We make handling equipment for small warehouses and sell it through dealers. Their customers want a low driverless vehicle that drives under a standing rack, lifts it, carries it and can turn it.

1. Volume is 200 a year. Parts and labour should stay under €9,000 each.
2. It carries a 500 kg rack whose centre of mass may lie 90 mm off the middle and 1.0 m above the floor.
3. The racks have their underside 290 mm above the floor and 1.0 m clear between corner legs both ways. All four sides are open. The vehicle turns on the spot beneath. It lifts by 60 mm, and the rack's feet must clear the floor by 20 mm.
4. The rack must also turn separately from the vehicle, a quarter-turn in 4 s.
5. Limits are 1,100 x 800 mm and 230 kg, for dealers' tail lifts.
6. Speed is 1.4 m/s empty and 0.9 m/s laden, with a laden stop within 0.6 m.
7. Dips and humps of 5 mm must not cost it drive.
8. It works indoors, IP20, 0 to 50 °C.
9. It runs on 48 V through an 8 h shift, driving half the time and half of that laden. It charges at our wall dock, whose two contacts are 30 mm apart and 85 mm above the floor.
10. It reads customers' existing code labels on the floor and under the middle of each rack.
11. ISO 3691-4 applies. Where people walk it must still manage 0.25 m/s. It needs a stop button at each end.
12. Dealers' fitters have hand tools only. A drive wheel must come off with the covers in place.
13. We weld, machine and assemble. Local suppliers cast, forge, cut and bend sheet, mould and form plastics, print, cut gears, make circuit boards, grind and coat.

# The design

**What the rack sets**

The vehicle must pass under 290 mm and still gain height, so every layer counts. I set the load plate's top at 258 mm lowered and 318 mm raised. The feet then clear the floor by 318 − 290 = 28 mm, less a few millimetres of play and squeeze.

The rack weighs 4.9 kN. With about 64 kg of deck and turntable, the lift raises 5.5 kN. I plan for an own mass of 190 kg, but calculate driving and stops with 205 kg, so 705 kg laden.

**Turning between the legs**

A steered front wheel would swing the body about its rear axle. Two driven wheels on the middle axis, with a caster near each corner, turn it about the load's own axis. The body is 972 x 680 mm with corners of 120 mm radius. With its bumpers it sweeps a radius of about 527 mm, and the legs' inner corners stand at 707 mm.

Each 180 mm wheel has a 750 W servo and an 18:1 hub reducer. At 3,000 rpm that gives 1.57 m/s. Starting at 0.5 m/s² laden takes 705 x 0.5 = 353 N, plus about 140 N of rolling resistance. The two wheels give 2 x 38 N·m / 0.09 m = 844 N at rated torque.

**Keeping the drive wheels loaded**

Six wheels on a rigid frame would leave a drive wheel hanging over a dip. Sprung drive units on a rigid caster frame are the usual answer, but their springs can press no harder than the empty vehicle allows, about 1.5 kN. At a friction of 0.4, a laden stop from 0.9 m/s then takes 0.61 m with 0.15 s of delay, over the limit.

I use rockers, so the rack itself loads the wheels. Each side rocker carries a drive wheel and a rear caster, and pivots 229 mm behind the load axis. A cross rocker carries the front casters. A coil spring on each side rocker's toe pushes with 18 mm x 19.8 N/mm = 356 N and adds about 400 N to its wheel. I estimate 2,680 N on the two drive wheels. The stop is then 0.40 m with a centred load, and about 0.5 m with the load forward and its weight thrown forward.

A 5 mm dip under a drive wheel turns its rocker by 0.8° of the 2° available, and the spring loses only 94 N. Polyurethane buffers end the swing and steady the frame over the front casters.

**A 60 mm lift in 143 mm of height**

Between the base plate and the lowered deck there are 143 mm. A scissor with 320 mm arms would start near 20° and need 5.5 / tan 20° = 15 kN. Four screws would need four nuts, four thrust bearings and a belt to keep them in step, all bought.

I choose two rock shafts 320 mm apart, with four bell cranks of 75 mm arm, joined by two ties. Most of it is laser-cut plate. One 30 mm crank and a rod drive the front shaft with up to about 6.5 kN. At mid-stroke the deck rises 31.8 mm per radian of crank, so the crank needs 5.5 kN x 31.8 mm = 175 N·m before friction. A 400 W servo through 200:1 gives 215 N·m rated.

The crank's dead centres lie just beyond the stroke, so a failed switch cannot jam the lift. The motor's brake holds the load. Two ground posts in self-aligning bushes take side load and the turntable's reaction. The shafts run in spherical bearings, because welding pulls the frame.

Levers are S355, faced to thickness and broached with a stock 1 1/4 in hexagon broach. Their pins and the rock shafts are 42CrMo4.

**A turntable with a hole in it**

The label under the rack must be seen from below, which rules out a central post. A bought four-point slewing ring with a 200 mm bore takes the tilting moment of 4.9 kN x 90 mm = 441 N·m, about 900 N·m in a stop, and leaves room for a 150 mm opening through the plate. One camera looks up through it and another looks down through the base.

A 1 m square rack has an inertia of about 83 kg·m². A quarter-turn in 4 s needs 0.39 rad/s², or 33 N·m. The drive gives 220 N·m. That is generous, but it uses the same 400 W servo as the lift, so dealers stock one motor for both.

The load plate is 15 mm aluminium and weighs about 22 kg. In steel it would be 63 kg and break the mass limit.

**Frame and skin at 200 a year**

A cast frame would need patterns and heavy machining. Laser-cut plates with tabs locate themselves for welding: a 6 mm base and 10 mm walls, with bearing seats bored in the walls beforehand.

The covers are vacuum-formed from 4 mm ABS, since injection tools of that size would not pay back. Forming asks for leaning walls, here 3°, and generous radii. From 20 to 50 °C a cover grows about 1.2 mm across its screws, so M5 screws sit in 7 mm holes. The small lenses and wheel arches repeat enough to be moulded. The two end panels, full of pockets, are printed in PA12. The deck rises through an open hole without bellows, but beside its waist this leaves about 50 mm, where IP20 must keep out a 12.5 mm ball.

**Power, stopping and cables**

A 48 V, 30 Ah lithium iron phosphate pack holds 1,440 Wh, or 180 W over 8 h. Rolling laden takes about 180 W from the pack and the controls up to about 120 W. Rolling empty takes about 80 W, so the stated duty needs 2 x 180 + 2 x 80 + 8 x 120 = 1,480 Wh. That calls for a 40 Ah pack (1,920 Wh), about 5 kg heavier, whose room has to be found.

Stop buttons, bumper edges and wheel encoders go to a safety relay that cuts torque, brake supply and both contactors. A safety-rated scanner would take a large share of the price, so I use a navigation lidar. The relay therefore holds the vehicle to 0.3 m/s where people walk. Even so 705 kg can injure, so safety-rated scanners at two opposite corners must replace the lidar after all, as the covers hide the sides and rear from the nose when it turns. Their price and room have to be worked out.

Long cable runs lie in three steel troughs. Leads to the wheel motors and the deck have slack loops, clipped at their fixed ends. Nothing electrical goes to the turning plate, so there is no slip ring.

**Assembly and service**

The linkage is pinned together on the press, lowered into the frame and capped from outside. Then come the lift drive, guides, rockers, wheels and casters. The deck follows, and its posts are tightened only once they stand in their bushes. Ring, electrics, panels and cables come next, then trim, covers and plate.

A drive wheel leaves sideways through its arch, with 6 mm to spare while its rocker is level, and about 1.5 mm when the vehicle is jacked up and the rocker hangs on its stop. Six screws hold it, and two threaded holes jack it off its pilot.

**Check against the brief**

- Cost: not costed, which must be done against the €9,000 before release. The linkage, formed covers and printed panels serve it; the safety-rated scanners will not.
- Load of 500 kg, 90 mm off and 1.0 m high: stable by calculation in forward travel with starts held to 0.5 m/s². A 1.2 m/s² stop moves the weight's line (441 + 500 x 1.2 x 1.03) N·m / 6.9 kN = 154 mm forward, and the front casters stand 344 mm ahead. Strength and cornering have yet to be calculated. A full-grip stop in reverse could lift the front casters, but reversing is held to 0.03 m/s.
- Rack fit, turning beneath and 60 mm lift: met, with 32 mm over the plate. Foot clearance is 28 mm against the 20 mm asked; whether play, squeeze and tilt stay within the other 8 mm has to be worked out.
- Quarter-turn in 4 s: met by calculation.
- Size: met, 990 x 696 mm over the bumpers.
- Mass: 195 to 210 kg estimated with the larger pack, against 230 kg. Hood, strips and scanners have to be added to the sum, and the vehicle weighed.
- Speed: met, 1.57 m/s empty, and 1.0 m/s set as the laden limit, both only in aisles closed to people.
- Laden stop: about 0.5 m from 0.9 m/s and just under 0.6 m from the 1.0 m/s limit, both calculated, to be tested.
- 5 mm floor faults: met for the drive wheels. A front caster may briefly hang.
- IP20: missed with the plate raised until the hood closes the gaps beside the deck. 0 to 50 °C: to be tested.
- 8 h shift: missed with 30 Ah by the sum above, to be tested with 40 Ah. Constant laden driving would not last it.
- Dock and labels: met in position, reading to be tested.
- ISO 3691-4: not met while the lidar is unrated, the ring gear open and the descending plate unguarded; the rest is to be assessed. The 0.3 m/s meets the speed asked, and there is a stop button at each end.
- Wheel change: met with the rocker level. While it hangs, tolerances could use up the 1.5 mm, so the arch's mouth must be widened.

Weak spots: with the plate raised, a hand can reach the ring gear and the deck's edges. A hood round the deck must enclose both, and pressure-sensitive strips on the covers must stop the descending plate. It must come down at 10 mm/s, not the 50 mm/s its drive allows, so that 0.15 s of delay adds only 1.5 mm. Whether the strips fit the 9 mm left beneath it, and the hood the 6 mm between deck and covers, past the wheel motors' leads and the lift bracket, has to be worked out. The lift cannot be lowered by hand, and releasing the wheel brakes needs the pack. A hand drive for the one and an outside supply for the other must be added. The cover screws lie under the load plate, so electrical work starts by lifting off 22 kg.

**Hands under the plate, feet in the way**

The model that follows still lacks the hood, strips, scanners, larger pack, hand drive for the lift, outside supply for the brakes and wider arch mouths. All of these hold up its release to dealers, and the first three any run among people.

design.py (build123d, millimetres) builds the pieces and their assembly, and ends with product, the parts list, where each made piece names the folder of its shop programs. Its other words: bodies: what moves as one, the first standing still; joins: how the copies of a body hold; joints: a tree, each at 0 in the pose drawn; stops: copies that meet at the end of a range; loops: pins that close a linkage; couples: gears, screws, belts and cables; rolls: how it runs on the floor; springs: their two ends; cables: drawn only; order: each copy with the way it comes from, and how far; show: about six seconds of the product at work; along: threaded on before the wire is fixed; bends: pressed aside as the other moves; carries: the load of its use; yearly: how many are made in a year; spec: the ratings, loads, sizes and flows of such a product; drives: what moves each axis; tools: tool points with their payload; unit: two parts of one bought reducer or screw. Part 1 of 4:

FILE: design.py
"""Under-ride warehouse AGV: two drive wheels on rockers, a 60 mm linkage lift and a turntable for 500 kg. The nose points to -y."""

import functools
import math

from build123d import *


SIDES = (-1, 1)  # the robot's right, then its left
UP, DOWN, AHEAD, ASTERN, LEFT, RIGHT = (0, 0, 1), (0, 0, -1), (0, -1, 0), (0, 1, 0), (1, 0, 0), (-1, 0, 0)
ON = (Align.CENTER, Align.CENTER, Align.MIN)
UNDER = (Align.CENTER, Align.CENTER, Align.MAX)
PITCH = {3: 0.5, 4: 0.7, 5: 0.8, 6: 1.0, 8: 1.25, 10: 1.5, 12: 1.75}
CLEAR = {3: 3.4, 4: 4.5, 5: 5.5, 6: 6.6, 8: 9, 10: 11}
CORE = {3: 2.5, 4: 3.3, 5: 4.2, 6: 5, 8: 6.8, 10: 8.5, 12: 10.2}
LEAD_IN = 0.5
EDGE_BREAK = 0.4  # on cut edges that a hand meets
FIT, PRESS = 0.04, 0.02  # off a shaft or spigot; on a pin that is pressed in
PILOT = 2.3  # for a 2.9 tapping screw
EDGE_THREAD, END_THREAD, LUG_THREAD, GUIDE_THREAD = 11, 21, 15, 17  # depths of blind threads

# Body
BODY_W, BODY_L, NOSE_R, CORNER_R = 680, 972, 850, 120
CORNER_X = BODY_W / 2 - CORNER_R
CORNER_Y = math.sqrt((NOSE_R - CORNER_R) ** 2 - CORNER_X ** 2) + BODY_L / 2 - NOSE_R
BASE_Z, BAND_TOP, BAND_T = 27, 75, 2
BAND_FLAT = 3  # between two rolled bends
BAND_NOTCH_W, BAND_NOTCH_Z = 202, 57
BUMPER_H, BUMPER_OUT = 14, 9
BUMPER_LEAD_X, BUMPER_LEAD_Z, BUMPER_LEAD_D, BUMPER_SLEEVE = 120, 37, 7, 6
SKIRT_SCREW_Y, SKIRT_SCREW_Z, SEAM = (150, 230), 44, 0.5
SKIRT_LUG = (24, 18, 6)
ARCH_Z, ARCH_IN, ARCH_OUT, ARCH_BACK, ARCH_FACE, ARCH_BEVEL = 92, 98, 122, 328, 345, 5
ARCH_LINER, ARCH_T, ARCH_TAB, MOULD_DRAFT = 28, 3, (16, 2.5), 1
ARCH_PARTING = BODY_W / 2 - BAND_T - ARCH_TAB[1] - ARCH_BACK

# Covers
COVER_Z, SHELF_Z, COVER_TOP, STEP_Y = 70, 189, 234, 354
COVER_INSET, COVER_T, COVER_DRAFT, COVER_GAP = 3, 4, 3, 3
EDGE_R, POST_R, FOOT_R, SEAM_EDGE_R, SEAM_CORNER_R = 7, 22, 6, 2.5, 6
RUN_OUT = 0.05  # blends end so far outside the walls
ARCH_CUT = ARCH_OUT + 1.5
OPENING, OPENING_NOSE, OPENING_R = (406, 376), (116, 262), 12  # for the deck
COVER_SCREW_Y, COVER_HOLE = (60, 260), 7  # the holes leave room for the plastic to grow
NOTCH_W, NOTCH_TOP, NOTCH_R = 191, 112, 20
REAR_NOTCH_TOP = 165
LAMP_ANGLE, LAMP_Z, LENS_R = 40, 142, 10
LENS = [(-74, -18), (69, -18), (69, 5), (-74, 33)]
LENS_GAP, LENS_T, LENS_FLANGE, LENS_FLANGE_T, LENS_FOOT = 0.2, 2.5, 4, 2, 70
LED_BOARD, LED_SCREW_X, LED_BOARD_OUT, BOARD_T, BOARD_R = (92, 20), 40, 91.4, 1.6, 2

# Panels, as at the front
PANEL_INSET, PANEL_GAP = 4.5, 0.7
PANEL_T, PANEL_W, PANEL_FOOT_T, PANEL_HEEL, PANEL_SCREW = 4, 220, 6, -428, (102, -462)
STOP_X, STOP_Z, STOP_SEAT, STOP_POCKET, STOP_HEAD, STOP_RISE = -69, 86, -464, 38, 29, 24
STOP_HOLE, POCKET_T = 22.3, 3  # IEC 60947-5-1 panel hole
EYE_Z, EYE_MOUTH, EYE_WINDOW, EYE_FLOOR, EYE_PITCH = 85, (86, 44, 10), (42, 18, 3), -460, 22
EYE_BACK, EYE_SCREW_X = -453, 31
SOCKET_X, SOCKET_Z, SOCKET_POCKET, SOCKET_SEAT, SOCKET_CAP = 68, 79, 34, -468, 24
HINGE_RISE, HINGE_D, HINGE_POCKET = 20, 8, 12  # the stud that keeps the socket's cap
DOCK, DOCK_SCREW_X = (60, 30), 36  # charge contacts in the rear panel
BUTTON_X, BUTTON_Z, BUTTON_POCKET, BUTTON_SEAT = (68, 36, 4), 138, (92, 28), -472  # power, reset and brake release
BREAKER, BREAKER_X, BREAKER_SEAT, BREAKER_BOSS, BREAKER_SCREW_X = (64, 38, 38), -46, -471, (32, 30), 26  # the main switch, beside them

# Lidar
LIDAR_Y, LIDAR_W, LIDAR_TOP, LIDAR_HEAD_D, LIDAR_HEAD_H = -427, 50, 194, 43, 36
LIDAR_HOLE, LIDAR_BASE_W = 66, 64
LIDAR_Z, LIDAR_FLOOR, LIDAR_PITCH, LIDAR_SLOT, LIDAR_PLAY = 160, 6, 36, 38, 0.4
STAND_T, STAND_W, STAND_Y, STAND_FOOT, STAND_SCREW_X, STAND_ACCESS = 4, 92, -397, 32, 36, 11

# Load plate and turntable
PLATE_W, PLATE_L, PLATE_BOW, PLATE_T, HEIGHT = 636, 928, 830, 15, 258
BORE, PLATE_PCD, PLATE_SCREWS, PLATE_CBORE, PLATE_CBORE_H = 150, 300, 12, 15, 9
PLATE_PIN_X, DOWEL_D, DOWEL_L, DOWEL_HOLE = 110, 8, 16, 7.98  # m6 in P7
HUB_D, HUB_SPIGOT_H, HUB_PLAY, HUB_COLLAR = 325, 3, 0.2, (180, 14)  # the collar lines the bore
MODULE, RING_TEETH, PINION_TEETH, BACKLASH = 2.5, 144, 24, 0.15
RING_BORE, RING_PCD, RING_SPLIT, RING_H, RING_STEP = 200, 228, 264, 30, 4
PINION_Y = MODULE * (RING_TEETH + PINION_TEETH) / 2
PINION_H, PINION_BORE, PINION_KEY = 28, 20, (6, 6, 22, 3.5, 2.8)  # DIN 6885: width, height, length, depth in shaft and hub
TURN_RATIO, TURN_BOX, TURN_BOX_H, TURN_PILOT, TURN_NOSE, TURN_PCD, TURN_AXIS = 40, 80, 68, 50, 20, 70, -35
GUARD_R, GUARD_H, GUARD_T, GUARD_REACH, GUARD_EAR, GUARD_SCREW_X, GUARD_HOLE = 36, 34, 2.5, 27, (12, 4), 45, 28  # inside sizes
ZERO_SWITCH = (-135, 86)

# Wheels
WHEEL_D, WHEEL_W, WHEEL_FACE, RIM_D, TREAD_EDGE = 180, 50, 340, 148, 4
RECESS_IN, RECESS_OUT, RECESS_H = 94, 124, 2
WHEEL_PCD, WHEEL_CBORE, WHEEL_CBORE_H, JACK_ANGLE = 63, 11, 7, 30  # circle and pilot as ISO 9409-1-63
WHEEL_WEB, WHEEL_HOLLOW, WHEEL_PILOT, WHEEL_PILOT_H = 22, 128, 40, 6
WHEEL_RATIO, REDUCER_NOSE, REDUCER_FLANGE, REDUCER_PCD, REDUCER_BACK = 18, 80, 120, 100, 28
AXLE_Z = WHEEL_D / 2
BIG_SERVO = dict(flange=80, stator=105, brake=30, encoder=20, rotor=48, shaft=19, stub=35, plug=24, elbow=0)  # 750 W
SMALL_SERVO = dict(flange=60, stator=85, brake=27, encoder=18, rotor=34, shaft=14, stub=30, plug=56, elbow=24)  # 400 W

# Frame
BASE_T, WALL_T, WALL_X, WALL_TOP, FRONT_WALL_Y, REAR_WALL_Y = 6, 10, 215, 180, -285, 264  # inner faces
FLOOR_Z = BASE_Z + BASE_T
WALL_OUT = WALL_X + WALL_T
TAB_W, TAB_H, TAB_PLAY, SIDE_TAB_Y, CROSS_TAB_X = 30, 5, 0.3, (-200, 180), 70
MOTOR_WINDOW = (100, 152)  # width and lintel; it is open down to the floor
SEAT_D, FLANGE_D, FLANGE_PCD = 46, 77, 62  # shared by pivot pin, pivot caps and shaft caps
WHEEL_NOTCH, REDUCER_NOTCH = (283, 110), (240, 45)  # from x, to each side in y
REAR_WALL_LOW, REAR_WALL_HIGH_X = 95, 145

# Suspension
SIDE_ROCK, CROSS_ROCK, ROCKER_T, ROCKER_OUT, ROCKER_BOSS_R, ROCKER_BELLY_R = 2, 1.5, 12, 30, 62, 32  # each drive wheel rises and falls 8, one front caster 9 against the other
ROCKER_X, ROCKER_WINDOWS, ROCKER_TOE = WALL_OUT + ROCKER_OUT, [(96, 94), (160, 94)], (-92, 105)
ROCKER_HUB_D, ROCKER_HUB_L, END_PLAY, CROSS_SILL = 45, 50, 0.2, (82, 52)
BUSH = (25, 28, 21.5, 35, 1.5)  # bore, outside, length, flange, wall
PIN_FLANGE_T, PIN_SPIGOT_L, PIN_SHOULDER_D = 10, 8, 40
PIN_SHOULDER = ROCKER_OUT - BUSH[4] - END_PLAY / 2
PIN_END = ROCKER_OUT + ROCKER_HUB_L + BUSH[4] + END_PLAY / 2
BUFFER_D, BUFFER_H, BUFFER_EDGE, BUFFER_Y, BUFFER_PINCH = 25, 15, 1, -75, 0.3  # under and over each side rocker's toe; pinched over each front caster
SPRING_WIRE, SPRING_D, SPRING_COILS, SPRING_FREE, SPRING_L = 4, 32, 6, 72, 54  # 20 N/mm, 356 N as fitted, which adds 400 N to each drive wheel
SPRING_Y, SPRING_SEAT_T, SPRING_SPIGOT = -112, 3, (SPRING_D - 2 * SPRING_WIRE - 1, 8)
STOP_LUG_EDGE, STOP_LUG_TAB, ROLL_LUG_W, ROLL_LUG_REACH = 15, 20, 50, 40
CASTER_D, CASTER_W, CASTER_H, CASTER_TRAIL, CASTER_PLATE, CASTER_PITCH, CASTER_HOLE = 75, 58, 105, 25, 90, 72, 148
PAD_W, PAD_T = 96, 12
BEAM_Y = FRONT_WALL_Y - WALL_T - ROCKER_OUT - ROCKER_HUB_L + ROCKER_T / 2
CASTERS = [(-243, 362), (243, 362), (-180, BEAM_Y), (180, BEAM_Y)]

# Lift
STROKE, DECK_Z, DECK_T, DECK, DECK_NOSE, DECK_HOLE = 60, 176, 24, (394, 364), (104, 256), 190
DECK_WAIST, DECK_BELLY, DECK_BAY = (150, 105), (170, 25), (85, 140)  # as stiff as the slewing ring's inner ring
RING_SEAT, DECK_FACING, DECK_RAW_Y, LUG_POCKET_R = 270, 1, 120, 4.5  # milled flat within 0.05: the slewing ring's seat, and the underside at both ends
FACING = 0.5  # levers and deck lugs are faced to thickness, by so much on each side of the rolled plate
ARM, SHAFT_Z, LUG_Y, LINK_L, CRANK_X, CRANK_T = 75, 85, 160, 100, 166, 19
SWING = math.degrees(math.asin(STROKE / 2 / ARM))
SHAFT_Y = [way * LUG_Y + ARM * math.cos(math.radians(SWING)) for way in SIDES]
LUG_Z = SHAFT_Z - STROKE / 2 + LINK_L
LUG_W, LUG_T, LUG_SCREW_Y, LUG_TAB = 40, 14, 13, 12  # clear of the bell cranks' upper eyes with the laden deck down
LUG_X = CRANK_X + CRANK_T - LUG_T
HEX, HEX_PLAY, BOSS_R, EYE_R, JOURNAL_L = 31.75, 0.05, 30, 15, 18  # the levers take a stock 1 1/4 in hexagon broach
HEX_BAR, SHAFT_HEX = 32, HEX - HEX_PLAY  # the rock shafts' flats, as drawn bar and as ground
SET_ANGLE, SET_L, DIMPLE_D, DIMPLE_H = 330, 10, 6.2, 2  # each lever's set screw stands in a dimple of its shaft
SPHERICAL = (20, 35, 16, 12, 29)  # ISO 12240-1 GE20C: bore, outside, inner and outer width, sphere
ROD_BORE, CAP_BORE, BALL_STEP = SPHERICAL[1] - 0.035, SPHERICAL[1] - 0.02, (SPHERICAL[2] - SPHERICAL[3]) / 2  # R7 and N7
CAP_FLANGE_T, CAP_RELIEF, SHAFT_PLAY = 6, (30, 19), 0.6  # spherical bearings and the play at each end take up what the welding pulls
CAP_REACH = WALL_OUT - CRANK_X - CRANK_T - BALL_STEP - SHAFT_PLAY
LINK_T, LINK_W, LINK_BUSH = 10, 20, (15, 17, 9, 23, 1)
LINK_PIN, ROD_PIN = (LINK_BUSH[0] - FIT, 12, 12, 22), (SPHERICAL[0] - FIT / 2, SPHERICAL[2] + END_PLAY, 17, 26)  # journal, its length, seat, head
PIN_HEAD_T, PIN_TAIL, PIN_GROOVE_W, PIN_CLIP_T, PIN_FLOAT = 3, 3.2, 1.1, 1, 0.2  # each groove begins so far clear of its lever
PIN_CLIPS = {12: (11.5, 1.8, 3.3), 17: (16.2, 2.3, 3.8)}  # DIN 471, by seat: groove, width of ring and of lugs
LIFT_Y, LIFT_Z, LIFT_RATIO, LIFT_BOX, LIFT_BOX_L, LIFT_PILOT, LIFT_PCD, LIFT_FLANGE_T = -226, 100, 200, 110, 120, 90, 120, 10
BRACKET_X, BRACKET_T, BRACKET_END, KEY_HOLE = -95, 12, -165, 14
THROW, ROD_L, ROD_EYE_R, ROD_X, DRIVE_ARM, DRIVE_ANGLE, DRIVE_T, DRIVE_EYE_R = 30, 110, 25, -135, 74, 120, 24, 20
DISC_D, DISC_T, DISC_PILOT, DISC_PCD, DISC_CBORE, DISC_COLLAR = 86, 14, (32, 5), 63, (14, 8.5), 25  # the lift crank
LIFT_FACE, CRANK_END = BRACKET_X - ROD_X - BALL_STEP - DISC_T, DISC_T + BALL_STEP + SPHERICAL[2] - END_PLAY
GUIDES, POST_L, POST_FLANGE, POST_PCD = [(118, -155), (-118, 155)], 138, (57, 10), 44
POST_HOLE, POST_CBORE = 7, (11.5, 8.5)  # in these wide holes the posts are set to their bushes
GUIDE_D, GUIDE_PCD, GUIDE_NECK, GUIDE_LIP, GUIDE_VENT = 65, 52, 29, 5, 8
GUIDE_BUSH, CIRCLIP = (25, 40, 58), (42.5, 1.75, 1.85)  # ISO 10285 series 3; DIN 472 groove, ring and groove width
OVERRUN = 2  # room beyond each end of the stroke; the crank's dead centres lie 0.6 beyond, so it cannot jam
SWITCH_LEAD, SWITCH_GAP, ZERO_GAP = 4, 1.5, 1  # the lift switches see the tail of a tie's pin; each gap is set by its thread
SWITCH_REACH = WALL_OUT - CRANK_X - CRANK_T - PIN_TAIL - SWITCH_GAP
GUIDE_H = DECK_Z - POST_FLANGE[1] - OVERRUN - FLOOR_Z
GUIDE_SEAT = GUIDE_H - GUIDE_LIP - GUIDE_BUSH[2]
DECK_TOP = DECK_Z + DECK_T
RING_Z, DECK_RAW_Z = DECK_TOP - DECK_FACING, DECK_Z - DECK_FACING
RING_TOP = RING_Z + RING_STEP + RING_H
HUB_H = HEIGHT - PLATE_T - RING_TOP

# Electrics: cases are length, width, height, and the distance between their two ears' holes
BATTERY, BATTERY_Y, BATTERY_PEG_X, BATTERY_PEG = (330, 143, 143), 353.5, 60, 16
STRAP_X, STRAP_W, STRAP_T, STRAP_FOOT, STRAP_PAD = 134, 24, 2.5, 24, (20, 120, 6)  # the foam is squeezed to 4
TRAY, TRAY_Y, TRAY_T, TRAY_SCREW_X = (400, 148), -266, 5, 180
TRAY_WINDOW, TRAY_WINDOW_AT = (166, 30), (-8, -214)  # its rear bar keeps the cables from the ring gear
CAMERA_W, CAMERA_H, CAMERA_Z, CAMERA_PITCH, CAMERA_HOLE = 64, 35, (78, 142), 40, 56
SPEAKER_Y, SPEAKER_W, SPEAKER_PITCH = -142, 66, 53
IO_BOARD, IO_PITCH, IO_AT, IO_POST = (100, 70), (92, 62), (-150, -262), 6
EAR_T, PLUG_L, STANDOFF_L = 3, 10, COVER_TOP - COVER_T - WALL_TOP
DRIVER, DRIVER_Y, DRIVER_Z = (100, 76, 32, 112), (-252, -171), 116
CONTROLLER, RADIO = (150, 76, 34, 162), (60, 44, 24, 72)
CONTACTOR, PRECHARGE, BLOCK, RESISTOR = (48, 42, 54, 60), (38, 32, 28, 50), (104, 40, 40, 116), (66, 48, 24, 78)
CONVERTER, SAFETY_RELAY = (66, 52, 32, 78), (104, 56, 52, 116)
TROUGH, TROUGH_T, TROUGH_Y, TROUGH_Z = (470, 50, 20), 2, 135, (163, 145)  # for the cables, on the side walls and the front wall
STRAPPING_X, STRAPPING_SLOT, CABLE_TIE, BUNDLE = range(-210, 211, 105), (8, 6), (4.8, 1.3), (43, 12)  # ties round each trough's floor and bundle
CLIP_T, CLIP_W, CLIP_TAB, CLIP_REACH, CLIP_POST, CLIP_POST_Y = 2, 9, 1.2, 7, 30, -100
LEAD_D, MOTOR_LEAD_D, WHEEL_LEAD_D, BUNDLE_D = 4, 9, 10, 12  # what the clips hold


def at(point, way=UP, across=None):
    """A place whose z axis points that way."""
    return Plane(point, x_dir=across, z_dir=way).location


def polar(r, angle, centre=(0, 0)):
    return centre[0] + r * math.cos(math.radians(angle)), centre[1] + r * math.sin(math.radians(angle))


def ring_of(pcd, count, start=0, centre=(0, 0)):
    return [polar(pcd / 2, start + 360 * k / count, centre) for k in range(count)]


def square_of(pitch, pitch_y=None, centre=(0, 0)):
    return [(centre[0] + i * pitch / 2, centre[1] + k * (pitch_y or pitch) / 2) for k in SIDES for i in SIDES]


def upright(x, y=0, z=0, angle=0):
    """A plate that stands lengthwise from x on: its own x and y lie along y and z."""
    return at((x, y, z), LEFT, ASTERN) * Rot(0, 0, angle)


def crosswise(y, x=0, z=0):
    """A plate that stands across from y forward: its own x and y lie along x and z."""
    return at((x, y, z), AHEAD, LEFT)


def outward(side, x, y, z):
    """A place on one side of the robot, its z pointing outward and its y up."""
    return at((side * x, y, z), (side, 0, 0), (0, side, 0))


def crank_angle(swing):
    """Where the lift crank points while the rock shafts stand at that angle."""
    y, z = polar(DRIVE_ARM, DRIVE_ANGLE + swing, (SHAFT_Y[0] - LIFT_Y, SHAFT_Z - LIFT_Z))
    reach = math.hypot(y, z)
    return math.degrees(math.atan2(z, y) + math.acos((reach ** 2 + THROW ** 2 - ROD_L ** 2) / (2 * reach * THROW)))


def rod_angle(swing):
    (y0, z0), (y1, z1) = polar(THROW, crank_angle(swing), (LIFT_Y, LIFT_Z)), polar(DRIVE_ARM, DRIVE_ANGLE + swing, (SHAFT_Y[0], SHAFT_Z))
    return math.degrees(math.atan2(z1 - z0, y1 - y0))


# Places that several pieces share
CRANK_PIN = polar(THROW, crank_angle(SWING), (LIFT_Y, LIFT_Z))
ARM_PIN = polar(DRIVE_ARM, DRIVE_ANGLE + SWING, (SHAFT_Y[0], SHAFT_Z))
TIE_PINS = [polar(ARM, 90 + SWING, (y, SHAFT_Z)) for y in SHAFT_Y]
LIFT_SWITCHES = [polar(ARM, 90 - way * (SWING + SWITCH_LEAD), (SHAFT_Y[1], SHAFT_Z)) for way in SIDES]
LINKS = [(side, way * LUG_Y) for way in SIDES for side in SIDES]
CAPS = [outward(side, WALL_OUT, y, SHAFT_Z) for y in SHAFT_Y for side in SIDES]
# The side rockers pivot on the rear rock shaft's caps, so far aft that a braked stop leaves the front casters down
PIVOT_Y, PIVOTS = SHAFT_Y[1], [*CAPS[2:], crosswise(FRONT_WALL_Y - WALL_T, z=AXLE_Z)]
TOE_GAP = round((PIVOT_Y - BUFFER_Y + BUFFER_D / 2 - BUFFER_EDGE) * math.tan(math.radians(SIDE_ROCK)), 1)
STOP_LUG_Y, STOP_LUG_Z, STOP_LUG_REACH = (BUFFER_Y + SPRING_Y) / 2, ROCKER_TOE[1] + TOE_GAP + BUFFER_H, ROCKER_OUT + ROCKER_T / 2
STOP_LUGS = [at((side * WALL_OUT, STOP_LUG_Y, STOP_LUG_Z + WALL_T * (side < 0)), (0, 0, side), (side, 0, 0)) for side in SIDES]
BUFFERS, SPRINGS = ([(side * (WALL_OUT + STOP_LUG_REACH), y) for side in SIDES] for y in (BUFFER_Y, SPRING_Y))
ROCKER_SILL, SPRING_Z = FLOOR_Z + BUFFER_H + TOE_GAP, STOP_LUG_Z - SPRING_L - 2 * SPRING_SEAT_T
SPRING_HOLE = at((SPRING_Y, SPRING_Z, ROCKER_T / 2), ASTERN)
ROLL_LUG_Z = CASTER_H + PAD_T + BUFFER_H - BUFFER_PINCH
ROLL_LUGS = [at((x, FRONT_WALL_Y - WALL_T, ROLL_LUG_Z), UP, AHEAD) for x, y in CASTERS[2:]]
AXLES = [outward(side, ROCKER_X, 0, AXLE_Z) for side in SIDES]
WHEELS = [outward(side, WHEEL_FACE, 0, AXLE_Z) for side in SIDES]
WHEEL_MOTORS = [axle * Pos(0, 0, -REDUCER_BACK) for axle in AXLES]
LIFT_DRIVE = outward(-1, -BRACKET_X, LIFT_Y, LIFT_Z)
LIFT_MOTOR = LIFT_DRIVE * Pos(0, 0, -LIFT_BOX_L)
LIFT_OUTPUT = LIFT_DRIVE * Rot(0, 0, 180 - crank_angle(SWING))
LIFT_CRANK = LIFT_OUTPUT * Pos(0, 0, LIFT_FACE)
TURN_DRIVE = Pos(0, PINION_Y, DECK_Z)
TURN_MOTOR = TURN_DRIVE * at((0, -TURN_BOX / 2, TURN_AXIS), ASTERN, DOWN)
PINION_Z = RING_Z + RING_STEP + (RING_H - PINION_H) / 2
TURN_SHAFT_END = PINION_Z + PINION_H + END_PLAY
ENDS = [Location(), Rot(0, 0, 180)]  # front, rear
BUMPER_LEAD = Pos(0, NOSE_R - BODY_L / 2, BUMPER_LEAD_Z) * Rot(0, 0, math.degrees(BUMPER_LEAD_X / NOSE_R)) * crosswise(-NOSE_R)
LAMPS = [at((i * CORNER_X, k * CORNER_Y, LAMP_Z), (i * polar(1, LAMP_ANGLE)[0], k * polar(1, LAMP_ANGLE)[1], 0), (-k * polar(1, LAMP_ANGLE)[1], i * polar(1, LAMP_ANGLE)[0], 0))
         for i, k in ((-1, -1), (1, -1), (1, 1), (-1, 1))]
LED_BOARDS = [lamp * Pos(0, 0, LED_BOARD_OUT - BOARD_T) for lamp in LAMPS]
STOPS = [end * crosswise(STOP_SEAT, STOP_X, STOP_Z) for end in ENDS]
SOCKET = crosswise(SOCKET_SEAT, SOCKET_X, SOCKET_Z)
EYE = crosswise(EYE_BACK, z=EYE_Z)
DOCK_AT = ENDS[1] * EYE * Pos(0, 0, 12)
BUTTONS = [ENDS[1] * crosswise(BUTTON_SEAT, x, BUTTON_Z) for x in BUTTON_X]
BREAKER_AT = ENDS[1] * crosswise(BREAKER_SEAT + POCKET_T, BREAKER_X, BUTTON_Z)
CAMERAS = [at((0, 0, z), way, LEFT) * Rot(0, 0, turn) for z, way, turn in zip(CAMERA_Z, (DOWN, UP), (180, 0))]
SWITCHES = [*(outward(-1, WALL_OUT, *spot) for spot in LIFT_SWITCHES), outward(1, WALL_OUT, *LIFT_SWITCHES[0]), at((*ZERO_SWITCH, DECK_RAW_Z), DOWN)]
TRAY_TOP = WALL_TOP + TRAY_T
DRIVERS = [outward(side, WALL_OUT, y, DRIVER_Z) * Rot(0, 0, 90) for side in SIDES for y in DRIVER_Y]
CONTROLLER_AT, RADIO_AT = Pos(30, -270, TRAY_TOP), Pos(160, -240, TRAY_TOP) * Rot(0, 0, 90)
IO_PLACE = Pos(*IO_AT, TRAY_TOP + IO_POST) * Rot(0, 0, -90)
# The switchgear stands on the floor outside the frame's walls: power on the left, control on the right
RELAY_AT, CONVERTER_AT, BLOCK_AT, PRECHARGE_AT, *CONTACTORS = (
    at((x, y, FLOOR_Z), UP, ASTERN) for x, y in ((-286, -325), (-300, -190), (290, -325), (305, -146), (302, 160), (305, -218)))
RESISTOR_AT = at((-160, 90, FLOOR_Z), UP, RIGHT)  # inside the steel walls, away from the plastic covers and the pack
FLOOR_UNITS = [*((place, CONTACTOR) for place in CONTACTORS), (PRECHARGE_AT, PRECHARGE), (BLOCK_AT, BLOCK), (CONVERTER_AT, CONVERTER), (RELAY_AT, SAFETY_RELAY), (RESISTOR_AT, RESISTOR)]
TRAY_UNITS = [(CONTROLLER_AT, CONTROLLER), (RADIO_AT, RADIO)]
TROUGHS = [*(Pos(side * (WALL_OUT + TROUGH[1] / 2), TROUGH_Y, TROUGH_Z[0]) * Rot(0, 0, 90) for side in SIDES), Pos(0, FRONT_WALL_Y - WALL_T - TROUGH[1] / 2, TROUGH_Z[1])]
# Clips hold the fixed ends of the deck's and the wheels' loops, the bumpers' leads, and the bundles on the tray and the lidar's stand
MOTOR_CLIP, LEAD_CLIPS = Pos(-72, -243, TRAY_TOP), [Pos(-84, -238, TRAY_TOP) * ENDS[1], *(end * Pos(118, -458, FLOOR_Z) for end in ENDS)]
CLIP_POSTS = [(side * (WALL_X + WALL_T / 2), CLIP_POST_Y) for side in SIDES]
WHEEL_CLIPS = [Pos(*spot, WALL_TOP + CLIP_POST) * end * Pos(-WHEEL_LEAD_D - CLIP_REACH, 0) for spot, end in zip(CLIP_POSTS, ENDS)]
BUNDLE_CLIPS = [Pos(-150, -336, TRAY_TOP) * Rot(0, 0, 90), *(at((side * 55, STAND_Y - STAND_T, 130), AHEAD, (-side, 0, 0)) for side in SIDES)]
CLIP_SCREWS = [clip * Pos(d + CLIP_REACH, 0, CLIP_TAB) for clips, d in (  # three in the tray, then two each in stand, floor and posts
    ([MOTOR_CLIP], MOTOR_LEAD_D), (LEAD_CLIPS[:1], LEAD_D), (BUNDLE_CLIPS, BUNDLE_D), (LEAD_CLIPS[1:], LEAD_D), (WHEEL_CLIPS, WHEEL_LEAD_D)) for clip in clips]


def ears(units):
    """The screw seats of cases that stand on two ears."""
    return [place * Pos(way * case[3] / 2, 0, EAR_T) for place, case in units for way in SIDES]


# Holes and screws, each in its plate's own coordinates
PANEL_SCREWS = [(side * PANEL_SCREW[0], way * PANEL_SCREW[1]) for way in (1, -1) for side in SIDES]
LIDAR_STAND_SCREWS = [(side * STAND_SCREW_X, STAND_Y - STAND_FOOT + 10) for side in SIDES]
CAMERA_STAND_SCREWS = [(side * CAMERA_PITCH / 2, -CAMERA_W / 2 - STAND_FOOT + 10) for side in SIDES]
STRAP_HEEL = BATTERY_Y + BATTERY[1] / 2 + 0.5
STRAP_SCREWS = [(side * STRAP_X, y) for y in (REAR_WALL_Y + WALL_T / 2, STRAP_HEEL + STRAP_FOOT - 8) for side in SIDES]
TRAY_SCREWS = [*((side * TRAY_SCREW_X, FRONT_WALL_Y - WALL_T / 2) for side in SIDES), (BRACKET_X - BRACKET_T / 2, -204)]
SPEAKER_SCREWS = square_of(SPEAKER_PITCH, centre=(0, SPEAKER_Y))
GUIDE_SCREWS, POST_SCREWS = ([spot for guide in GUIDES for spot in ring_of(pcd, 4, 45, guide)] for pcd in (GUIDE_PCD, POST_PCD))
OUTPUT_THREADS = ring_of(DISC_PCD, 8)
DISC_SCREWS = OUTPUT_THREADS[1:]  # the crank pin stands over the first
DIMPLES = [*(side * (CRANK_X + CRANK_T / 2) for side in SIDES), ROD_X + DRIVE_T / 2]
BREAKER_SCREWS = [(side * BREAKER_SCREW_X, 0) for side in SIDES]
LUG_SCREWS = [(side * (LUG_X + LUG_T / 2), y + way * LUG_SCREW_Y) for side, y in LINKS for way in SIDES]
COVER_SCREWS = [(side * (WALL_X + WALL_T / 2), way * y) for way in SIDES for y in COVER_SCREW_Y for side in SIDES]
RING_SCREWS, RING_PINS, TURN_SCREWS = ring_of(RING_PCD, 8, 22.5), ring_of(RING_PCD, 2), ring_of(TURN_PCD, 4, 45, (0, PINION_Y))
IO_SCREWS, LIDAR_SCREWS = square_of(*IO_PITCH[::-1], IO_AT), square_of(LIDAR_PITCH, LIDAR_PITCH / 2, (0, LIDAR_Y))
GUARD_SCREWS = [(side * GUARD_SCREW_X, PINION_Y) for side in SIDES]
FLOOR_M5 = [*PANEL_SCREWS, *CAMERA_STAND_SCREWS, *STRAP_SCREWS[2:]]
FLOOR_M4 = [*SPEAKER_SCREWS, *((seat.position.X, seat.position.Y) for seat in ears(FLOOR_UNITS) + CLIP_SCREWS[5:7])]
TRAY_M4 = [(seat.position.X, seat.position.Y) for seat in ears(TRAY_UNITS) + CLIP_SCREWS[:3]]
STAND_M4 = [seat * Pos(0, 0, -CLIP_TAB) for seat in CLIP_SCREWS[3:5]]
LIFT_SCREWS = ring_of(LIFT_PCD, 4, 45, (LIFT_Y, LIFT_Z))
WALL_SEATS = [(y, SHAFT_Z) for y in SHAFT_Y]
DRIVER_SCREWS = [(y, DRIVER_Z + way * DRIVER[3] / 2) for y in DRIVER_Y for way in SIDES]
BELL_EYES, DRIVE_EYES = [polar(ARM, 180), polar(ARM, 90)], [polar(DRIVE_ARM, DRIVE_ANGLE)]
LUG_THREADS = [at((way * LUG_SCREW_Y, DECK_Z - LUG_Z, LUG_T / 2), ASTERN) for way in SIDES]
PLATE_HOLES, PLATE_PINS = ring_of(PLATE_PCD, PLATE_SCREWS), ring_of(2 * PLATE_PIN_X, 2)


def on_top(case, *sockets):
    """Plugs that stand on a case, each as name, x and y."""
    return {name: ((x, y, case[2] + PLUG_L), UP) for name, x, y in sockets}


# Plugs: the point where the cable leaves, and its direction, in the unit's own coordinates
DRIVER_PLUGS = {"motor": ((DRIVER[0] / 2 + PLUG_L, 24, 12), LEFT),
                **on_top(DRIVER, ("supply", 35, 0), ("bus A", 12, 24), ("bus B", 12, -24), ("safety", -10, 0), ("resistor", -10, 24), ("speed", -10, -24))}
CONTROLLER_PLUGS = {
    **{name: ((x, -CONTROLLER[1] / 2 - PLUG_L, 17), AHEAD)
       for name, x in zip(("board", "battery", "supply", "right bus", "relay", "depth camera", "lidar", "left bus", "radio"), range(-64, 65, 16))},
    **{name: ((x, CONTROLLER[1] / 2 + PLUG_L, 17), ASTERN) for name, x in (("floor camera", -45), ("rack camera", -20), ("speaker", 15))}}
RADIO_PLUGS = {"data": ((-RADIO[0] / 2 - PLUG_L, 12, 14), RIGHT)}
CONTACTOR_PLUGS = on_top(CONTACTOR, ("in", 14, -10), ("out", -14, -10), ("out tap", -14, 10), ("coil and mirror", 14, 10))
PRECHARGE_PLUGS, RESISTOR_PLUGS = on_top(PRECHARGE, ("in", 10, 8), ("out", -10, 8), ("coil", -10, -8)), on_top(RESISTOR, ("load", 20, 11), ("thermal switch", 20, -11))
BREAKER_PLUGS = {name: ((-BREAKER[0] / 2 - PLUG_L, y, z), RIGHT) for name, y, z in (
    ("plus in", 10, -30), ("minus in", -10, -30), ("plus out", 10, -12), ("minus out", -10, -12), ("converter", 0, -21))}
BLOCK_PLUGS = on_top(BLOCK, ("driver 1", 0, 10), ("driver 2", 0, -10), ("driver 3", 20, 10), ("driver 4", 20, -10), ("plus", 40, 10), ("minus", 40, -10))
CONVERTER_PLUGS = on_top(CONVERTER, ("in", 22, 0), ("relay", -22, 12), ("controller", 0, 14), ("board", 0, -6))
RELAY_PLUGS = on_top(SAFETY_RELAY, *((name, x, y) for x, row in zip(range(-40, 41, 16), (
    ("field select", "front edge", "front stop", "lift down"), (None, "lidar", "precharge", "K1"), (None, "K2", "driver 3", "driver 4"), ("left speed", "controller", "rear stop", "rear edge"),
    ("thermal switch", "reset", "brake release", "charger"), (None, "driver 1", "driver 2", "supply"))) for name, y in zip(row, range(-21, 22, 14)) if name))
RELAY_PLUGS["right speed"] = ((SAFETY_RELAY[0] / 2 + PLUG_L, 16, 40), LEFT)
BATTERY_POD, BATTERY_POD_AT = (24, 40, 38), (BATTERY[0] / 2 + 12, 22, BUTTON_Z - FLOOR_Z)  # a plug on each side, whose leads point aft
BATTERY_PLUGS = {
    **{name: ((side * BATTERY_POD_AT[0], BATTERY_POD_AT[1] + BATTERY_POD[1] / 2 + PLUG_L, BATTERY_POD_AT[2] + z), ASTERN)
       for name, side, z in (("plus", 1, 10), ("minus", 1, -10), ("power", -1, 10), ("dock", -1, -10))},
    **on_top(BATTERY, ("socket", 154, -52), ("data", -154, -56), ("charger", -154, -36))}
CAMERA_PLUGS, CAMERA_PLUG_HOLE = {"data": ((0, -CAMERA_W / 2 - PLUG_L, 0), AHEAD)}, 14
IO_PLUGS = {name: ((x, y, BOARD_T), UP) for name, x, y in (
    ("supply", -34, 26), ("controller", -18, 26), ("zero", -2, 26), ("lift down", 14, 26), ("lift up", 30, 26),
    ("lamp 3", -30, -26), ("lamp 4", -10, -26), ("lamp 1", 10, -26), ("lamp 2", 30, -26))}
LIDAR_PLUGS = {name: ((x, LIDAR_W / 2 + PLUG_L, 14), ASTERN) for name, x in (("data", 12), ("field select", 0), ("zones", -12))}
EYE_PLUGS = {"data": ((0, EYE_WINDOW[1] / 2 + 3 + PLUG_L, -11), ASTERN)}
STOP_PLUGS = {"loop": ((0, 10, -20), ASTERN)}
SOCKET_PLUGS = {"charge": ((0, 0, -28), DOWN)}
BUTTON_PLUGS = {"contact": ((0, 0, -22), DOWN)}
DOCK_PLUGS = {"charge": ((24, 9, -8), LEFT)}
SPEAKER_PLUGS = {"sound": ((26, 0, 21), LEFT)}
LED_PLUGS = {"light": ((0, 4, -3), ASTERN)}
SWITCH_PLUGS = {"signal": ((0, 0, 12), UP)}


# Features that many pieces share

def tapped(size, depth):
    """A blind thread at the present locations, drilled three pitches deeper."""
    Cylinder(size / 2, depth, align=UNDER, mode=Mode.SUBTRACT)
    Cylinder(CORE[size] / 2, depth + 3 * PITCH[size], align=UNDER, mode=Mode.SUBTRACT)


def countersunk(size, depth):
    """The seat of an ISO 10642 screw at the present locations."""
    CounterSinkHole(CLEAR[size] / 2, 1.12 * size, depth, counter_sink_angle=90)


def holes(spots, d):
    """Round holes in the sketch that is open."""
    with Locations(*spots):
        Circle(d / 2, mode=Mode.SUBTRACT)


def steps(start, *lengths):
    """Cylinders one upon the other from height start, each as diameter and the height at which it ends."""
    for d, end in lengths:
        with Locations((0, 0, start)):
            Cylinder(d / 2, end - start, align=ON)
        start = end


def rims(builder, *wanted):
    """The round edges of these diameters and heights."""
    return [e for e in builder.edges().filter_by(GeomType.CIRCLE) if any(abs(2 * e.radius - d) < 0.005 and abs(e.arc_center.Z - z) < 0.005 for d, z in wanted)]


def lever(*eyes):
    """The outline round two eyes, each as centre and radius."""
    (a, ra), (b, rb) = eyes
    heading, spread = math.degrees(math.atan2(b[1] - a[1], b[0] - a[0])), math.degrees(math.acos((ra - rb) / math.dist(a, b)))
    with BuildSketch() as outline:
        with BuildLine():
            ThreePointArc(polar(ra, heading + spread, a), polar(ra, heading + 180, a), polar(ra, heading - spread, a))
            Line(polar(ra, heading - spread, a), polar(rb, heading - spread, b))
            ThreePointArc(polar(rb, heading - spread, b), polar(rb, heading, b), polar(rb, heading + spread, b))
            Line(polar(rb, heading + spread, b), polar(ra, heading + spread, a))
        make_face()
    return outline.sketch


def rounded(corners, radius):
    """A polygon with all its corners rounded."""
    with BuildSketch() as outline:
        with BuildLine():
            Polyline(*corners, close=True)
        make_face()
        fillet(outline.vertices(), radius)
    return outline.sketch


def plan(inset, width=BODY_W, length=BODY_L, bow=NOSE_R):
    """The outline from above, so far inside the band: straight sides, bowed ends, round corners."""
    with BuildSketch() as outline:
        Rectangle(width - 2 * inset, length + 2 * CORNER_R)
        for way in SIDES:
            with Locations((0, way * (length / 2 - bow))):
                Circle(bow - inset, mode=Mode.INTERSECT)
        fillet(outline.vertices(), CORNER_R - inset)
    return outline.sketch


def tabs(places):
    """Tabs under a wall, which find its place in the base plate."""
    with Locations(*[(u, FLOOR_Z) for u in places]):
        Rectangle(TAB_W, TAB_H, align=(Align.CENTER, Align.MAX))


def top_edge(u, thickness):
    """A place on the top edge of a wall that lies flat."""
    return at((u, WALL_TOP, thickness / 2), ASTERN)


def gear(teeth, start=0):
    """The outline of a 20 degree involute spur gear, with a tooth at the angle start."""
    pitch = MODULE * teeth / 2
    base, root, tip = pitch * math.cos(math.radians(20)), pitch - 1.25 * MODULE, pitch + MODULE
    involute = lambda r: math.tan(math.acos(min(base / r, 1))) - math.acos(min(base / r, 1))
    half = lambda r: math.degrees((math.pi * MODULE / 2 - BACKLASH) / (2 * pitch) + involute(pitch) - involute(r))
    foot, edges = max(base, root), []
    for k in range(teeth):
        middle = start + 360 * k / teeth
        for way in SIDES:
            edges.append(Edge.make_three_point_arc(*(polar(r, middle + way * half(r)) for r in (foot, (foot + tip) / 2, tip))))
            if foot > root:
                edges.append(Edge.make_line(*(polar(r, middle + way * half(foot)) for r in (root, foot))))
        edges.append(Edge.make_line(polar(tip, middle - half(tip)), polar(tip, middle + half(tip))))
        edges.append(Edge.make_line(polar(root, middle + half(foot)), polar(root, middle + 360 / teeth - half(foot))))
    return Face(Wire(edges))


def bent(corners, thickness, width):
    """A strip along these corners of its middle line, bent at one thickness inside; its width lies along x."""
    with BuildPart() as strip:
        with BuildSketch(Plane.YZ):
            with BuildLine():
                FilletPolyline(*corners, radius=1.5 * thickness)
            trace(line_width=thickness)
        extrude(amount=width / 2, both=True)
    return strip.part


# Frame: one weldment

def make_base_plate():
    with BuildPart() as plate:
        with BuildSketch():
            add(plan(BAND_T))
            for (x, half), side in ((notch, side) for notch in (WHEEL_NOTCH, REDUCER_NOTCH) for side in SIDES):
                with Locations((side * (x + 60), 0)):
                    RectangleRounded(120, 2 * half, 8, mode=Mode.SUBTRACT)
            holes(CASTERS, CASTER_HOLE)
            holes([(0, 0)], CAMERA_HOLE)
            holes(GUIDES, GUIDE_VENT)
            holes([(side * BATTERY_PEG_X, BATTERY_Y) for side in SIDES], BATTERY_PEG + 0.6)
            holes([(0, SPEAKER_Y), *ring_of(36, 8, centre=(0, SPEAKER_Y))], 7)  # sound holes
            with Locations(*[(side * (WALL_X + WALL_T / 2), y) for side in SIDES for y in SIDE_TAB_Y]):
                Rectangle(WALL_T + TAB_PLAY, TAB_W + TAB_PLAY, mode=Mode.SUBTRACT)
            with Locations(*[(side * CROSS_TAB_X, y) for side in SIDES for y in (FRONT_WALL_Y - WALL_T / 2, REAR_WALL_Y + WALL_T / 2)]):
                Rectangle(TAB_W + TAB_PLAY, WALL_T + TAB_PLAY, mode=Mode.SUBTRACT)
            with Locations((BRACKET_X - BRACKET_T / 2, LIFT_Y)):
                Rectangle(BRACKET_T + TAB_PLAY, TAB_W + TAB_PLAY, mode=Mode.SUBTRACT)
        extrude(amount=BASE_T)
        chamfer(plate.edges().filter_by(Plane.XY), EDGE_BREAK)
        for size, spots in ((6, BUFFERS), (5, FLOOR_M5), (4, FLOOR_M4)):
            with Locations(*[at(spot, DOWN) for spot in spots]):
                CounterSinkHole(size / 2, size / 2 + EDGE_BREAK, BASE_T, counter_sink_angle=90)
        for size, spots in ((6, GUIDE_SCREWS), (4, LIDAR_STAND_SCREWS)):
            with Locations(*[at(spot, DOWN) for spot in spots]):
                countersunk(size, BASE_T)
    return plate.part


def make_side_wall():
    width, lintel = MOTOR_WINDOW
    with BuildPart() as wall:
        with BuildSketch():
            with Locations((FRONT_WALL_Y - WALL_T, FLOOR_Z)):
                Rectangle(REAR_WALL_Y - FRONT_WALL_Y + 2 * WALL_T, WALL_TOP - FLOOR_Z, align=Align.MIN)
            tabs(SIDE_TAB_Y)
            RectangleRounded(width, 2 * lintel, 6, mode=Mode.SUBTRACT)
            with Locations((STOP_LUG_Y, STOP_LUG_Z + WALL_T / 2)):
                Rectangle(STOP_LUG_TAB + TAB_PLAY, WALL_T + TAB_PLAY, mode=Mode.SUBTRACT)
            with Locations((95, 146)):
                RectangleRounded(60, 38, 12, mode=Mode.SUBTRACT)  # cable way
            with Locations((DRIVER_Y[1], DRIVER_Z)):
                RectangleRounded(50, 80, 12, mode=Mode.SUBTRACT)
            holes([CRANK_PIN], 44)  # way in for the crank pin's washer and screw
            holes(LIFT_SCREWS[1:], KEY_HOLE)  # with the window, the way in for the lift reducer's screws
            holes(WALL_SEATS, SEAT_D)
            for seat, size in zip(WALL_SEATS, (5, 6)):
                holes(ring_of(FLANGE_PCD, 4, 45, seat), size)
            holes(DRIVER_SCREWS, 4)
            holes(LIFT_SWITCHES, 8)  # M8 x 1
        extrude(amount=WALL_T)
        chamfer(rims(wall, (SEAT_D, WALL_T)), LEAD_IN)
        with Locations(*[top_edge(way * y, WALL_T) for y in COVER_SCREW_Y for way in SIDES]):
            tapped(5, EDGE_THREAD)
        with Locations(top_edge(CLIP_POST_Y, WALL_T)):
            tapped(4, EDGE_THREAD)
    return wall.part


def make_front_wall():
    with BuildPart() as wall:
        with BuildSketch():
            with Locations((0, FLOOR_Z)):
                Rectangle(2 * WALL_X, WALL_TOP - FLOOR_Z, align=(Align.CENTER, Align.MIN))
            tabs([side * CROSS_TAB_X for side in SIDES])
            with Locations(*[(side * 156, 82) for side in SIDES]):
                RectangleRounded(70, 56, 15, mode=Mode.SUBTRACT)
            with Locations(*[(x, ROLL_LUG_Z + WALL_T / 2) for x, y in CASTERS[2:]]):
                Rectangle(STOP_LUG_TAB + TAB_PLAY, WALL_T + TAB_PLAY, mode=Mode.SUBTRACT)
            holes([(0, AXLE_Z)], SEAT_D)
            holes(ring_of(FLANGE_PCD, 4, 45, (0, AXLE_Z)), 6)
        extrude(amount=WALL_T)
        chamfer(rims(wall, (SEAT_D, WALL_T)), LEAD_IN)
        with Locations(*[top_edge(x, WALL_T) for x, y in TRAY_SCREWS[:2]]):
            tapped(5, EDGE_THREAD)
    return wall.part

def make_rear_wall():
    with BuildPart() as wall:
        with BuildSketch() as outline:
            with Locations((0, FLOOR_Z)):
                Rectangle(2 * WALL_X, REAR_WALL_LOW - FLOOR_Z, align=(Align.CENTER, Align.MIN))
                Rectangle(2 * REAR_WALL_HIGH_X, WALL_TOP - FLOOR_Z, align=(Align.CENTER, Align.MIN))
            fillet([v for v in outline.vertices() if abs(v.X) < WALL_X - 1], 6)
            tabs([side * CROSS_TAB_X for side in SIDES])
            with Locations((0, 122)):
                RectangleRounded(200, 66, 15, mode=Mode.SUBTRACT)
        extrude(amount=WALL_T)
        with Locations(*[top_edge(x, WALL_T) for x, y in STRAP_SCREWS[:2]]):
            tapped(5, EDGE_THREAD)
    return wall.part


def make_lift_bracket():
    with BuildPart() as bracket:
        with BuildSketch() as outline:
            with Locations((FRONT_WALL_Y, FLOOR_Z)):
                Rectangle(BRACKET_END - FRONT_WALL_Y, WALL_TOP - FLOOR_Z, align=Align.MIN)
            chamfer(outline.vertices().group_by(Axis.X)[-1].sort_by(Axis.Y)[-1], 25)
            tabs([LIFT_Y])
            holes([(LIFT_Y, LIFT_Z)], LIFT_PILOT)
            holes(LIFT_SCREWS, CLEAR[8])
        extrude(amount=BRACKET_T)
        chamfer(rims(bracket, (LIFT_PILOT, BRACKET_T)), LEAD_IN)
        with Locations(top_edge(TRAY_SCREWS[2][1], BRACKET_T)):
            tapped(5, EDGE_THREAD)
    return bracket.part


def wall_lug(reach, width, *bores):
    """A lug that stands out from a wall on its tab, with holes so far out, each as y and diameter."""
    with BuildPart() as lug:
        with BuildSketch() as outline:
            Rectangle(reach + STOP_LUG_EDGE, width, align=(Align.MIN, Align.CENTER))
            fillet(outline.vertices().group_by(Axis.X)[-1], 10)
            Rectangle(WALL_T - 1, STOP_LUG_TAB, align=(Align.MAX, Align.CENTER))
            for y, d in bores:
                holes([(reach, y)], d)
        extrude(amount=WALL_T)
    return lug.part


def make_stop_lug():
    """It carries the buffer and the spring over a side rocker's toe."""
    return wall_lug(STOP_LUG_REACH, BUFFER_Y - SPRING_Y + 2 * STOP_LUG_EDGE, (BUFFER_Y - STOP_LUG_Y, 6), (SPRING_Y - STOP_LUG_Y, CLEAR[6]))


def make_roll_lug():
    """Through it and its buffer the frame leans on a front caster."""
    return wall_lug(ROLL_LUG_REACH, ROLL_LUG_W, (0, 6))


def band_angle():
    """How far the nose turns from the middle to the short flat before each corner."""
    return math.degrees(math.asin(CORNER_X / math.hypot(NOSE_R - CORNER_R, BAND_FLAT)) - math.atan2(BAND_FLAT, NOSE_R - CORNER_R))


def make_end_band():
    turn, bow = band_angle(), (0, NOSE_R - BODY_L / 2)
    corner = polar(BAND_FLAT, turn, polar(NOSE_R - CORNER_R, turn - 90, bow))
    edge = lambda r, angle, centre, side: (side * polar(r, angle, centre)[0], polar(r, angle, centre)[1])
    with BuildPart() as band:
        with BuildSketch():
            with BuildLine():
                for inset in (0, BAND_T):
                    ThreePointArc(*(polar(NOSE_R - inset, angle - 90, bow) for angle in (-turn, 0, turn)))
                    for side in SIDES:
                        Line(edge(NOSE_R - inset, turn - 90, bow, side), edge(CORNER_R - inset, turn - 90, corner, side))
                        ThreePointArc(*(edge(CORNER_R - inset, angle, corner, side) for angle in (turn - 90, -30, 0)))
                for side in SIDES:
                    Line(edge(CORNER_R, 0, corner, side), edge(CORNER_R - BAND_T, 0, corner, side))
            make_face()
        extrude(amount=BAND_TOP - BASE_Z)
        with Locations((0, -BODY_L / 2, BAND_NOTCH_Z - BASE_Z)):
            Box(BAND_NOTCH_W, 40, BAND_TOP, align=ON, mode=Mode.SUBTRACT)
        cut_faces = [face for axis in (Axis.X, Axis.Y, Axis.Z) for face in band.faces().filter_by(axis)]
        chamfer([rim for face in cut_faces for rim in face.edges() if rim.length > BAND_T + EDGE_BREAK], EDGE_BREAK)
        with Locations(Pos(0, 0, -BASE_Z) * BUMPER_LEAD):
            Hole(BUMPER_LEAD_D / 2, 2 * BAND_T)
    return band.part


def make_skirt_lug():
    length, height, thickness = SKIRT_LUG
    with BuildPart() as lug:
        with BuildSketch():
            Rectangle(length, height, align=(Align.CENTER, Align.MIN))
            holes([(0, SKIRT_SCREW_Z - FLOOR_Z)], 5)
        extrude(amount=thickness)
    return lug.part


def trough_line():
    """The middle line of a cable trough's section."""
    y, low = (TROUGH[1] - TROUGH_T) / 2, TROUGH_T / 2
    return [(-y, TROUGH[2]), (-y, low), (y, low), (y, TROUGH[2])]


def make_cable_trough():
    with BuildPart() as trough:
        add(bent(trough_line(), TROUGH_T, TROUGH[0]))
        with Locations(*[(x, side * TROUGH[1] / 2) for x in STRAPPING_X for side in SIDES]):
            Box(STRAPPING_SLOT[0], 2 * STRAPPING_SLOT[1], 2 * STRAPPING_SLOT[1], mode=Mode.SUBTRACT)  # for the ties
    return trough.part


# Suspension and wheels

def make_side_rocker():
    caster, pad_top = CASTERS[0][1], CASTER_H + PAD_T
    tip, (toe, toe_top) = SPRING_Y - SPRING_D / 2, ROCKER_TOE
    with BuildPart() as rocker:
        with BuildSketch():
            add(rounded([(tip, ROCKER_SILL), (PIVOT_Y + 28, ROCKER_SILL), (caster - 58, pad_top), (caster + 34, pad_top), (caster + 34, pad_top + 14),
                         (caster - 70, pad_top + 32), (PIVOT_Y, 130), (0, 130), (0, toe_top), (toe, toe_top), (toe, SPRING_Z), (tip, SPRING_Z)], 4))
            with Locations((0, AXLE_Z)):
                Circle(ROCKER_BOSS_R)
            with Locations((PIVOT_Y, SHAFT_Z)):
                Circle(ROCKER_BELLY_R)
            holes([(0, AXLE_Z)], REDUCER_NOSE)
            holes(ring_of(REDUCER_PCD, 8, 22.5, (0, AXLE_Z)), CLEAR[8])
            holes([(PIVOT_Y, SHAFT_Z)], ROCKER_HUB_D + 0.3)
            holes(ROCKER_WINDOWS, 34)
        extrude(amount=ROCKER_T)
        chamfer(rims(rocker, (REDUCER_NOSE, ROCKER_T)), LEAD_IN)
        with Locations(SPRING_HOLE):
            Hole(CLEAR[6] / 2, SPRING_Z - ROCKER_SILL)
    return rocker.part


def make_traction_spring():
    with BuildPart() as spring:
        steps(0, (SPRING_D, SPRING_L))
        Hole(SPRING_D / 2 - SPRING_WIRE)
    return spring.part


def make_spring_seat():
    spigot, top = SPRING_SPIGOT[0], SPRING_SEAT_T + SPRING_SPIGOT[1]
    with BuildPart() as seat:
        steps(0, (SPRING_D, SPRING_SEAT_T), (spigot, top))
        chamfer(rims(seat, (spigot, top)), 2 * LEAD_IN)
        Hole(3)  # M6
    return seat.part


def make_cross_rocker():
    caster, pad_top = CASTERS[3][0], CASTER_H + PAD_T
    half = [CROSS_SILL, (caster - 58, pad_top), (caster + 40, pad_top), (caster + 40, pad_top + 14), (caster - 70, pad_top + 32)]
    with BuildPart() as rocker:
        with BuildSketch():
            add(rounded([*half, *((-x, z) for x, z in half[::-1])], 5))
            holes([(0, AXLE_Z)], ROCKER_HUB_D + 0.3)
            holes([(side * 60, 108) for side in SIDES], 44)
        extrude(amount=ROCKER_T)
    return rocker.part


def make_rocker_hub():
    with BuildPart() as hub:
        steps(0, (ROCKER_HUB_D, ROCKER_HUB_L))
        Hole(BUSH[1] / 2)
        chamfer(hub.edges().filter_by(GeomType.CIRCLE), LEAD_IN)
    return hub.part


def make_caster_pad():
    with BuildPart() as pad:
        with BuildSketch():
            RectangleRounded(PAD_W, PAD_W, (PAD_W - CASTER_PITCH) / 2)
            holes(square_of(CASTER_PITCH), 8)
        extrude(amount=PAD_T)
    return pad.part


def rocker_pivot():
    """The flange that lies on a wall at z = 0, and a rocker's journal beyond it."""
    steps(0, (FLANGE_D, PIN_FLANGE_T), (PIN_SHOULDER_D, PIN_SHOULDER), (BUSH[0] - FIT, PIN_END))
    with Locations((0, 0, PIN_END)):
        tapped(10, END_THREAD)
    with Locations(*ring_of(FLANGE_PCD, 4, 45)):
        Hole(CLEAR[6] / 2)


def make_pivot_pin():
    with BuildPart() as pin:
        steps(-PIN_SPIGOT_L, (SEAT_D - FIT, 0))
        rocker_pivot()
        chamfer(rims(pin, (SEAT_D - FIT, -PIN_SPIGOT_L), (FLANGE_D, 0), (FLANGE_D, PIN_FLANGE_T), (PIN_SHOULDER_D, PIN_SHOULDER), (BUSH[0] - FIT, PIN_END)), LEAD_IN)
    return pin.part


def make_wheel():
    with BuildPart() as wheel:
        steps(-WHEEL_W, (RIM_D, 0))
        with Locations((0, 0, -WHEEL_WEB)):
            Cylinder(WHEEL_HOLLOW / 2, WHEEL_W, align=UNDER, mode=Mode.SUBTRACT)
            Cylinder(WHEEL_PILOT / 2, WHEEL_PILOT_H, align=ON, mode=Mode.SUBTRACT)
        chamfer(rims(wheel, (WHEEL_HOLLOW, -WHEEL_W), (WHEEL_PILOT, -WHEEL_WEB)), LEAD_IN)
        with BuildSketch():
            Circle(RECESS_OUT / 2)
            Circle(RECESS_IN / 2, mode=Mode.SUBTRACT)
        extrude(amount=-RECESS_H, mode=Mode.SUBTRACT)
        with Locations(*ring_of(WHEEL_PCD, 6)):
            CounterBoreHole(CLEAR[6] / 2, WHEEL_CBORE / 2, WHEEL_CBORE_H, WHEEL_WEB)
        with Locations(*ring_of(WHEEL_PCD, 2, JACK_ANGLE)):
            Hole(3, WHEEL_WEB)  # M6, to jack the wheel off its pilot
        chamfer(rims(wheel, (RECESS_OUT, 0), (RECESS_IN, 0), (WHEEL_CBORE, 0), (6, 0)), EDGE_BREAK)
    return wheel.part


def make_tread():
    with BuildPart() as tread:
        steps(-WHEEL_W, (WHEEL_D, 0))
        fillet(tread.edges().filter_by(GeomType.CIRCLE), TREAD_EDGE)
        Hole(RIM_D / 2)
    return tread.part


# Lift

def make_rock_shaft():
    half, journal = CRANK_X + CRANK_T, SPHERICAL[0] - FIT / 2
    with BuildPart() as shaft:
        steps(-half, (HEX_BAR + 5, half))
        chamfer(shaft.edges().filter_by(GeomType.CIRCLE), 2)  # leads the hexagon's corners into the levers
        with BuildSketch():
            RegularPolygon(SHAFT_HEX / 2, 6, major_radius=False)
        extrude(amount=half, both=True, mode=Mode.INTERSECT)
        steps(-half - JOURNAL_L, (journal, half + JOURNAL_L))
        chamfer(rims(shaft, (journal, half + JOURNAL_L), (journal, -half - JOURNAL_L)), 2 * LEAD_IN)
        with Locations(*[at((0, SHAFT_HEX / 2, z), ASTERN) for z in DIMPLES]):
            Hole(DIMPLE_D / 2, DIMPLE_H)
    return shaft.part


def bearing_nose(depth):
    """The spigot that reaches in through a side wall, with the seat of a rock shaft's bearing and a relief so deep."""
    steps(-CAP_REACH, (SEAT_D - 1, -WALL_T), (SEAT_D - FIT, 0))
    with Locations((0, 0, -CAP_REACH)):
        Cylinder(CAP_BORE / 2, SPHERICAL[3], align=ON, mode=Mode.SUBTRACT)
        Cylinder(CAP_RELIEF[0] / 2, depth, align=ON, mode=Mode.SUBTRACT)


def make_shaft_cap():
    with BuildPart() as cap:
        steps(0, (FLANGE_D, CAP_FLANGE_T))
        bearing_nose(CAP_REACH + CAP_FLANGE_T)
        chamfer(rims(cap, (SEAT_D - 1, -CAP_REACH), (CAP_BORE, -CAP_REACH), (FLANGE_D, CAP_FLANGE_T)), LEAD_IN)
        with Locations((0, 0, CAP_FLANGE_T)):
            with Locations(*ring_of(FLANGE_PCD, 4, 45)):
                countersunk(5, CAP_FLANGE_T)
    return cap.part


def make_pivot_cap():
    """The rear rock shaft's cap, which is a side rocker's pivot too."""
    with BuildPart() as cap:
        rocker_pivot()
        bearing_nose(CAP_RELIEF[1])
        chamfer(rims(cap, (SEAT_D - 1, -CAP_REACH), (CAP_BORE, -CAP_REACH), (FLANGE_D, 0), (FLANGE_D, PIN_FLANGE_T), (PIN_SHOULDER_D, PIN_SHOULDER), (BUSH[0] - FIT, PIN_END)), LEAD_IN)
    return cap.part


def set_screw_seat(thickness, depth):
    """The place of a set screw in a boss, so far from the shaft's axis."""
    return at((*polar(depth, SET_ANGLE), thickness / 2), (*polar(1, SET_ANGLE), 0))
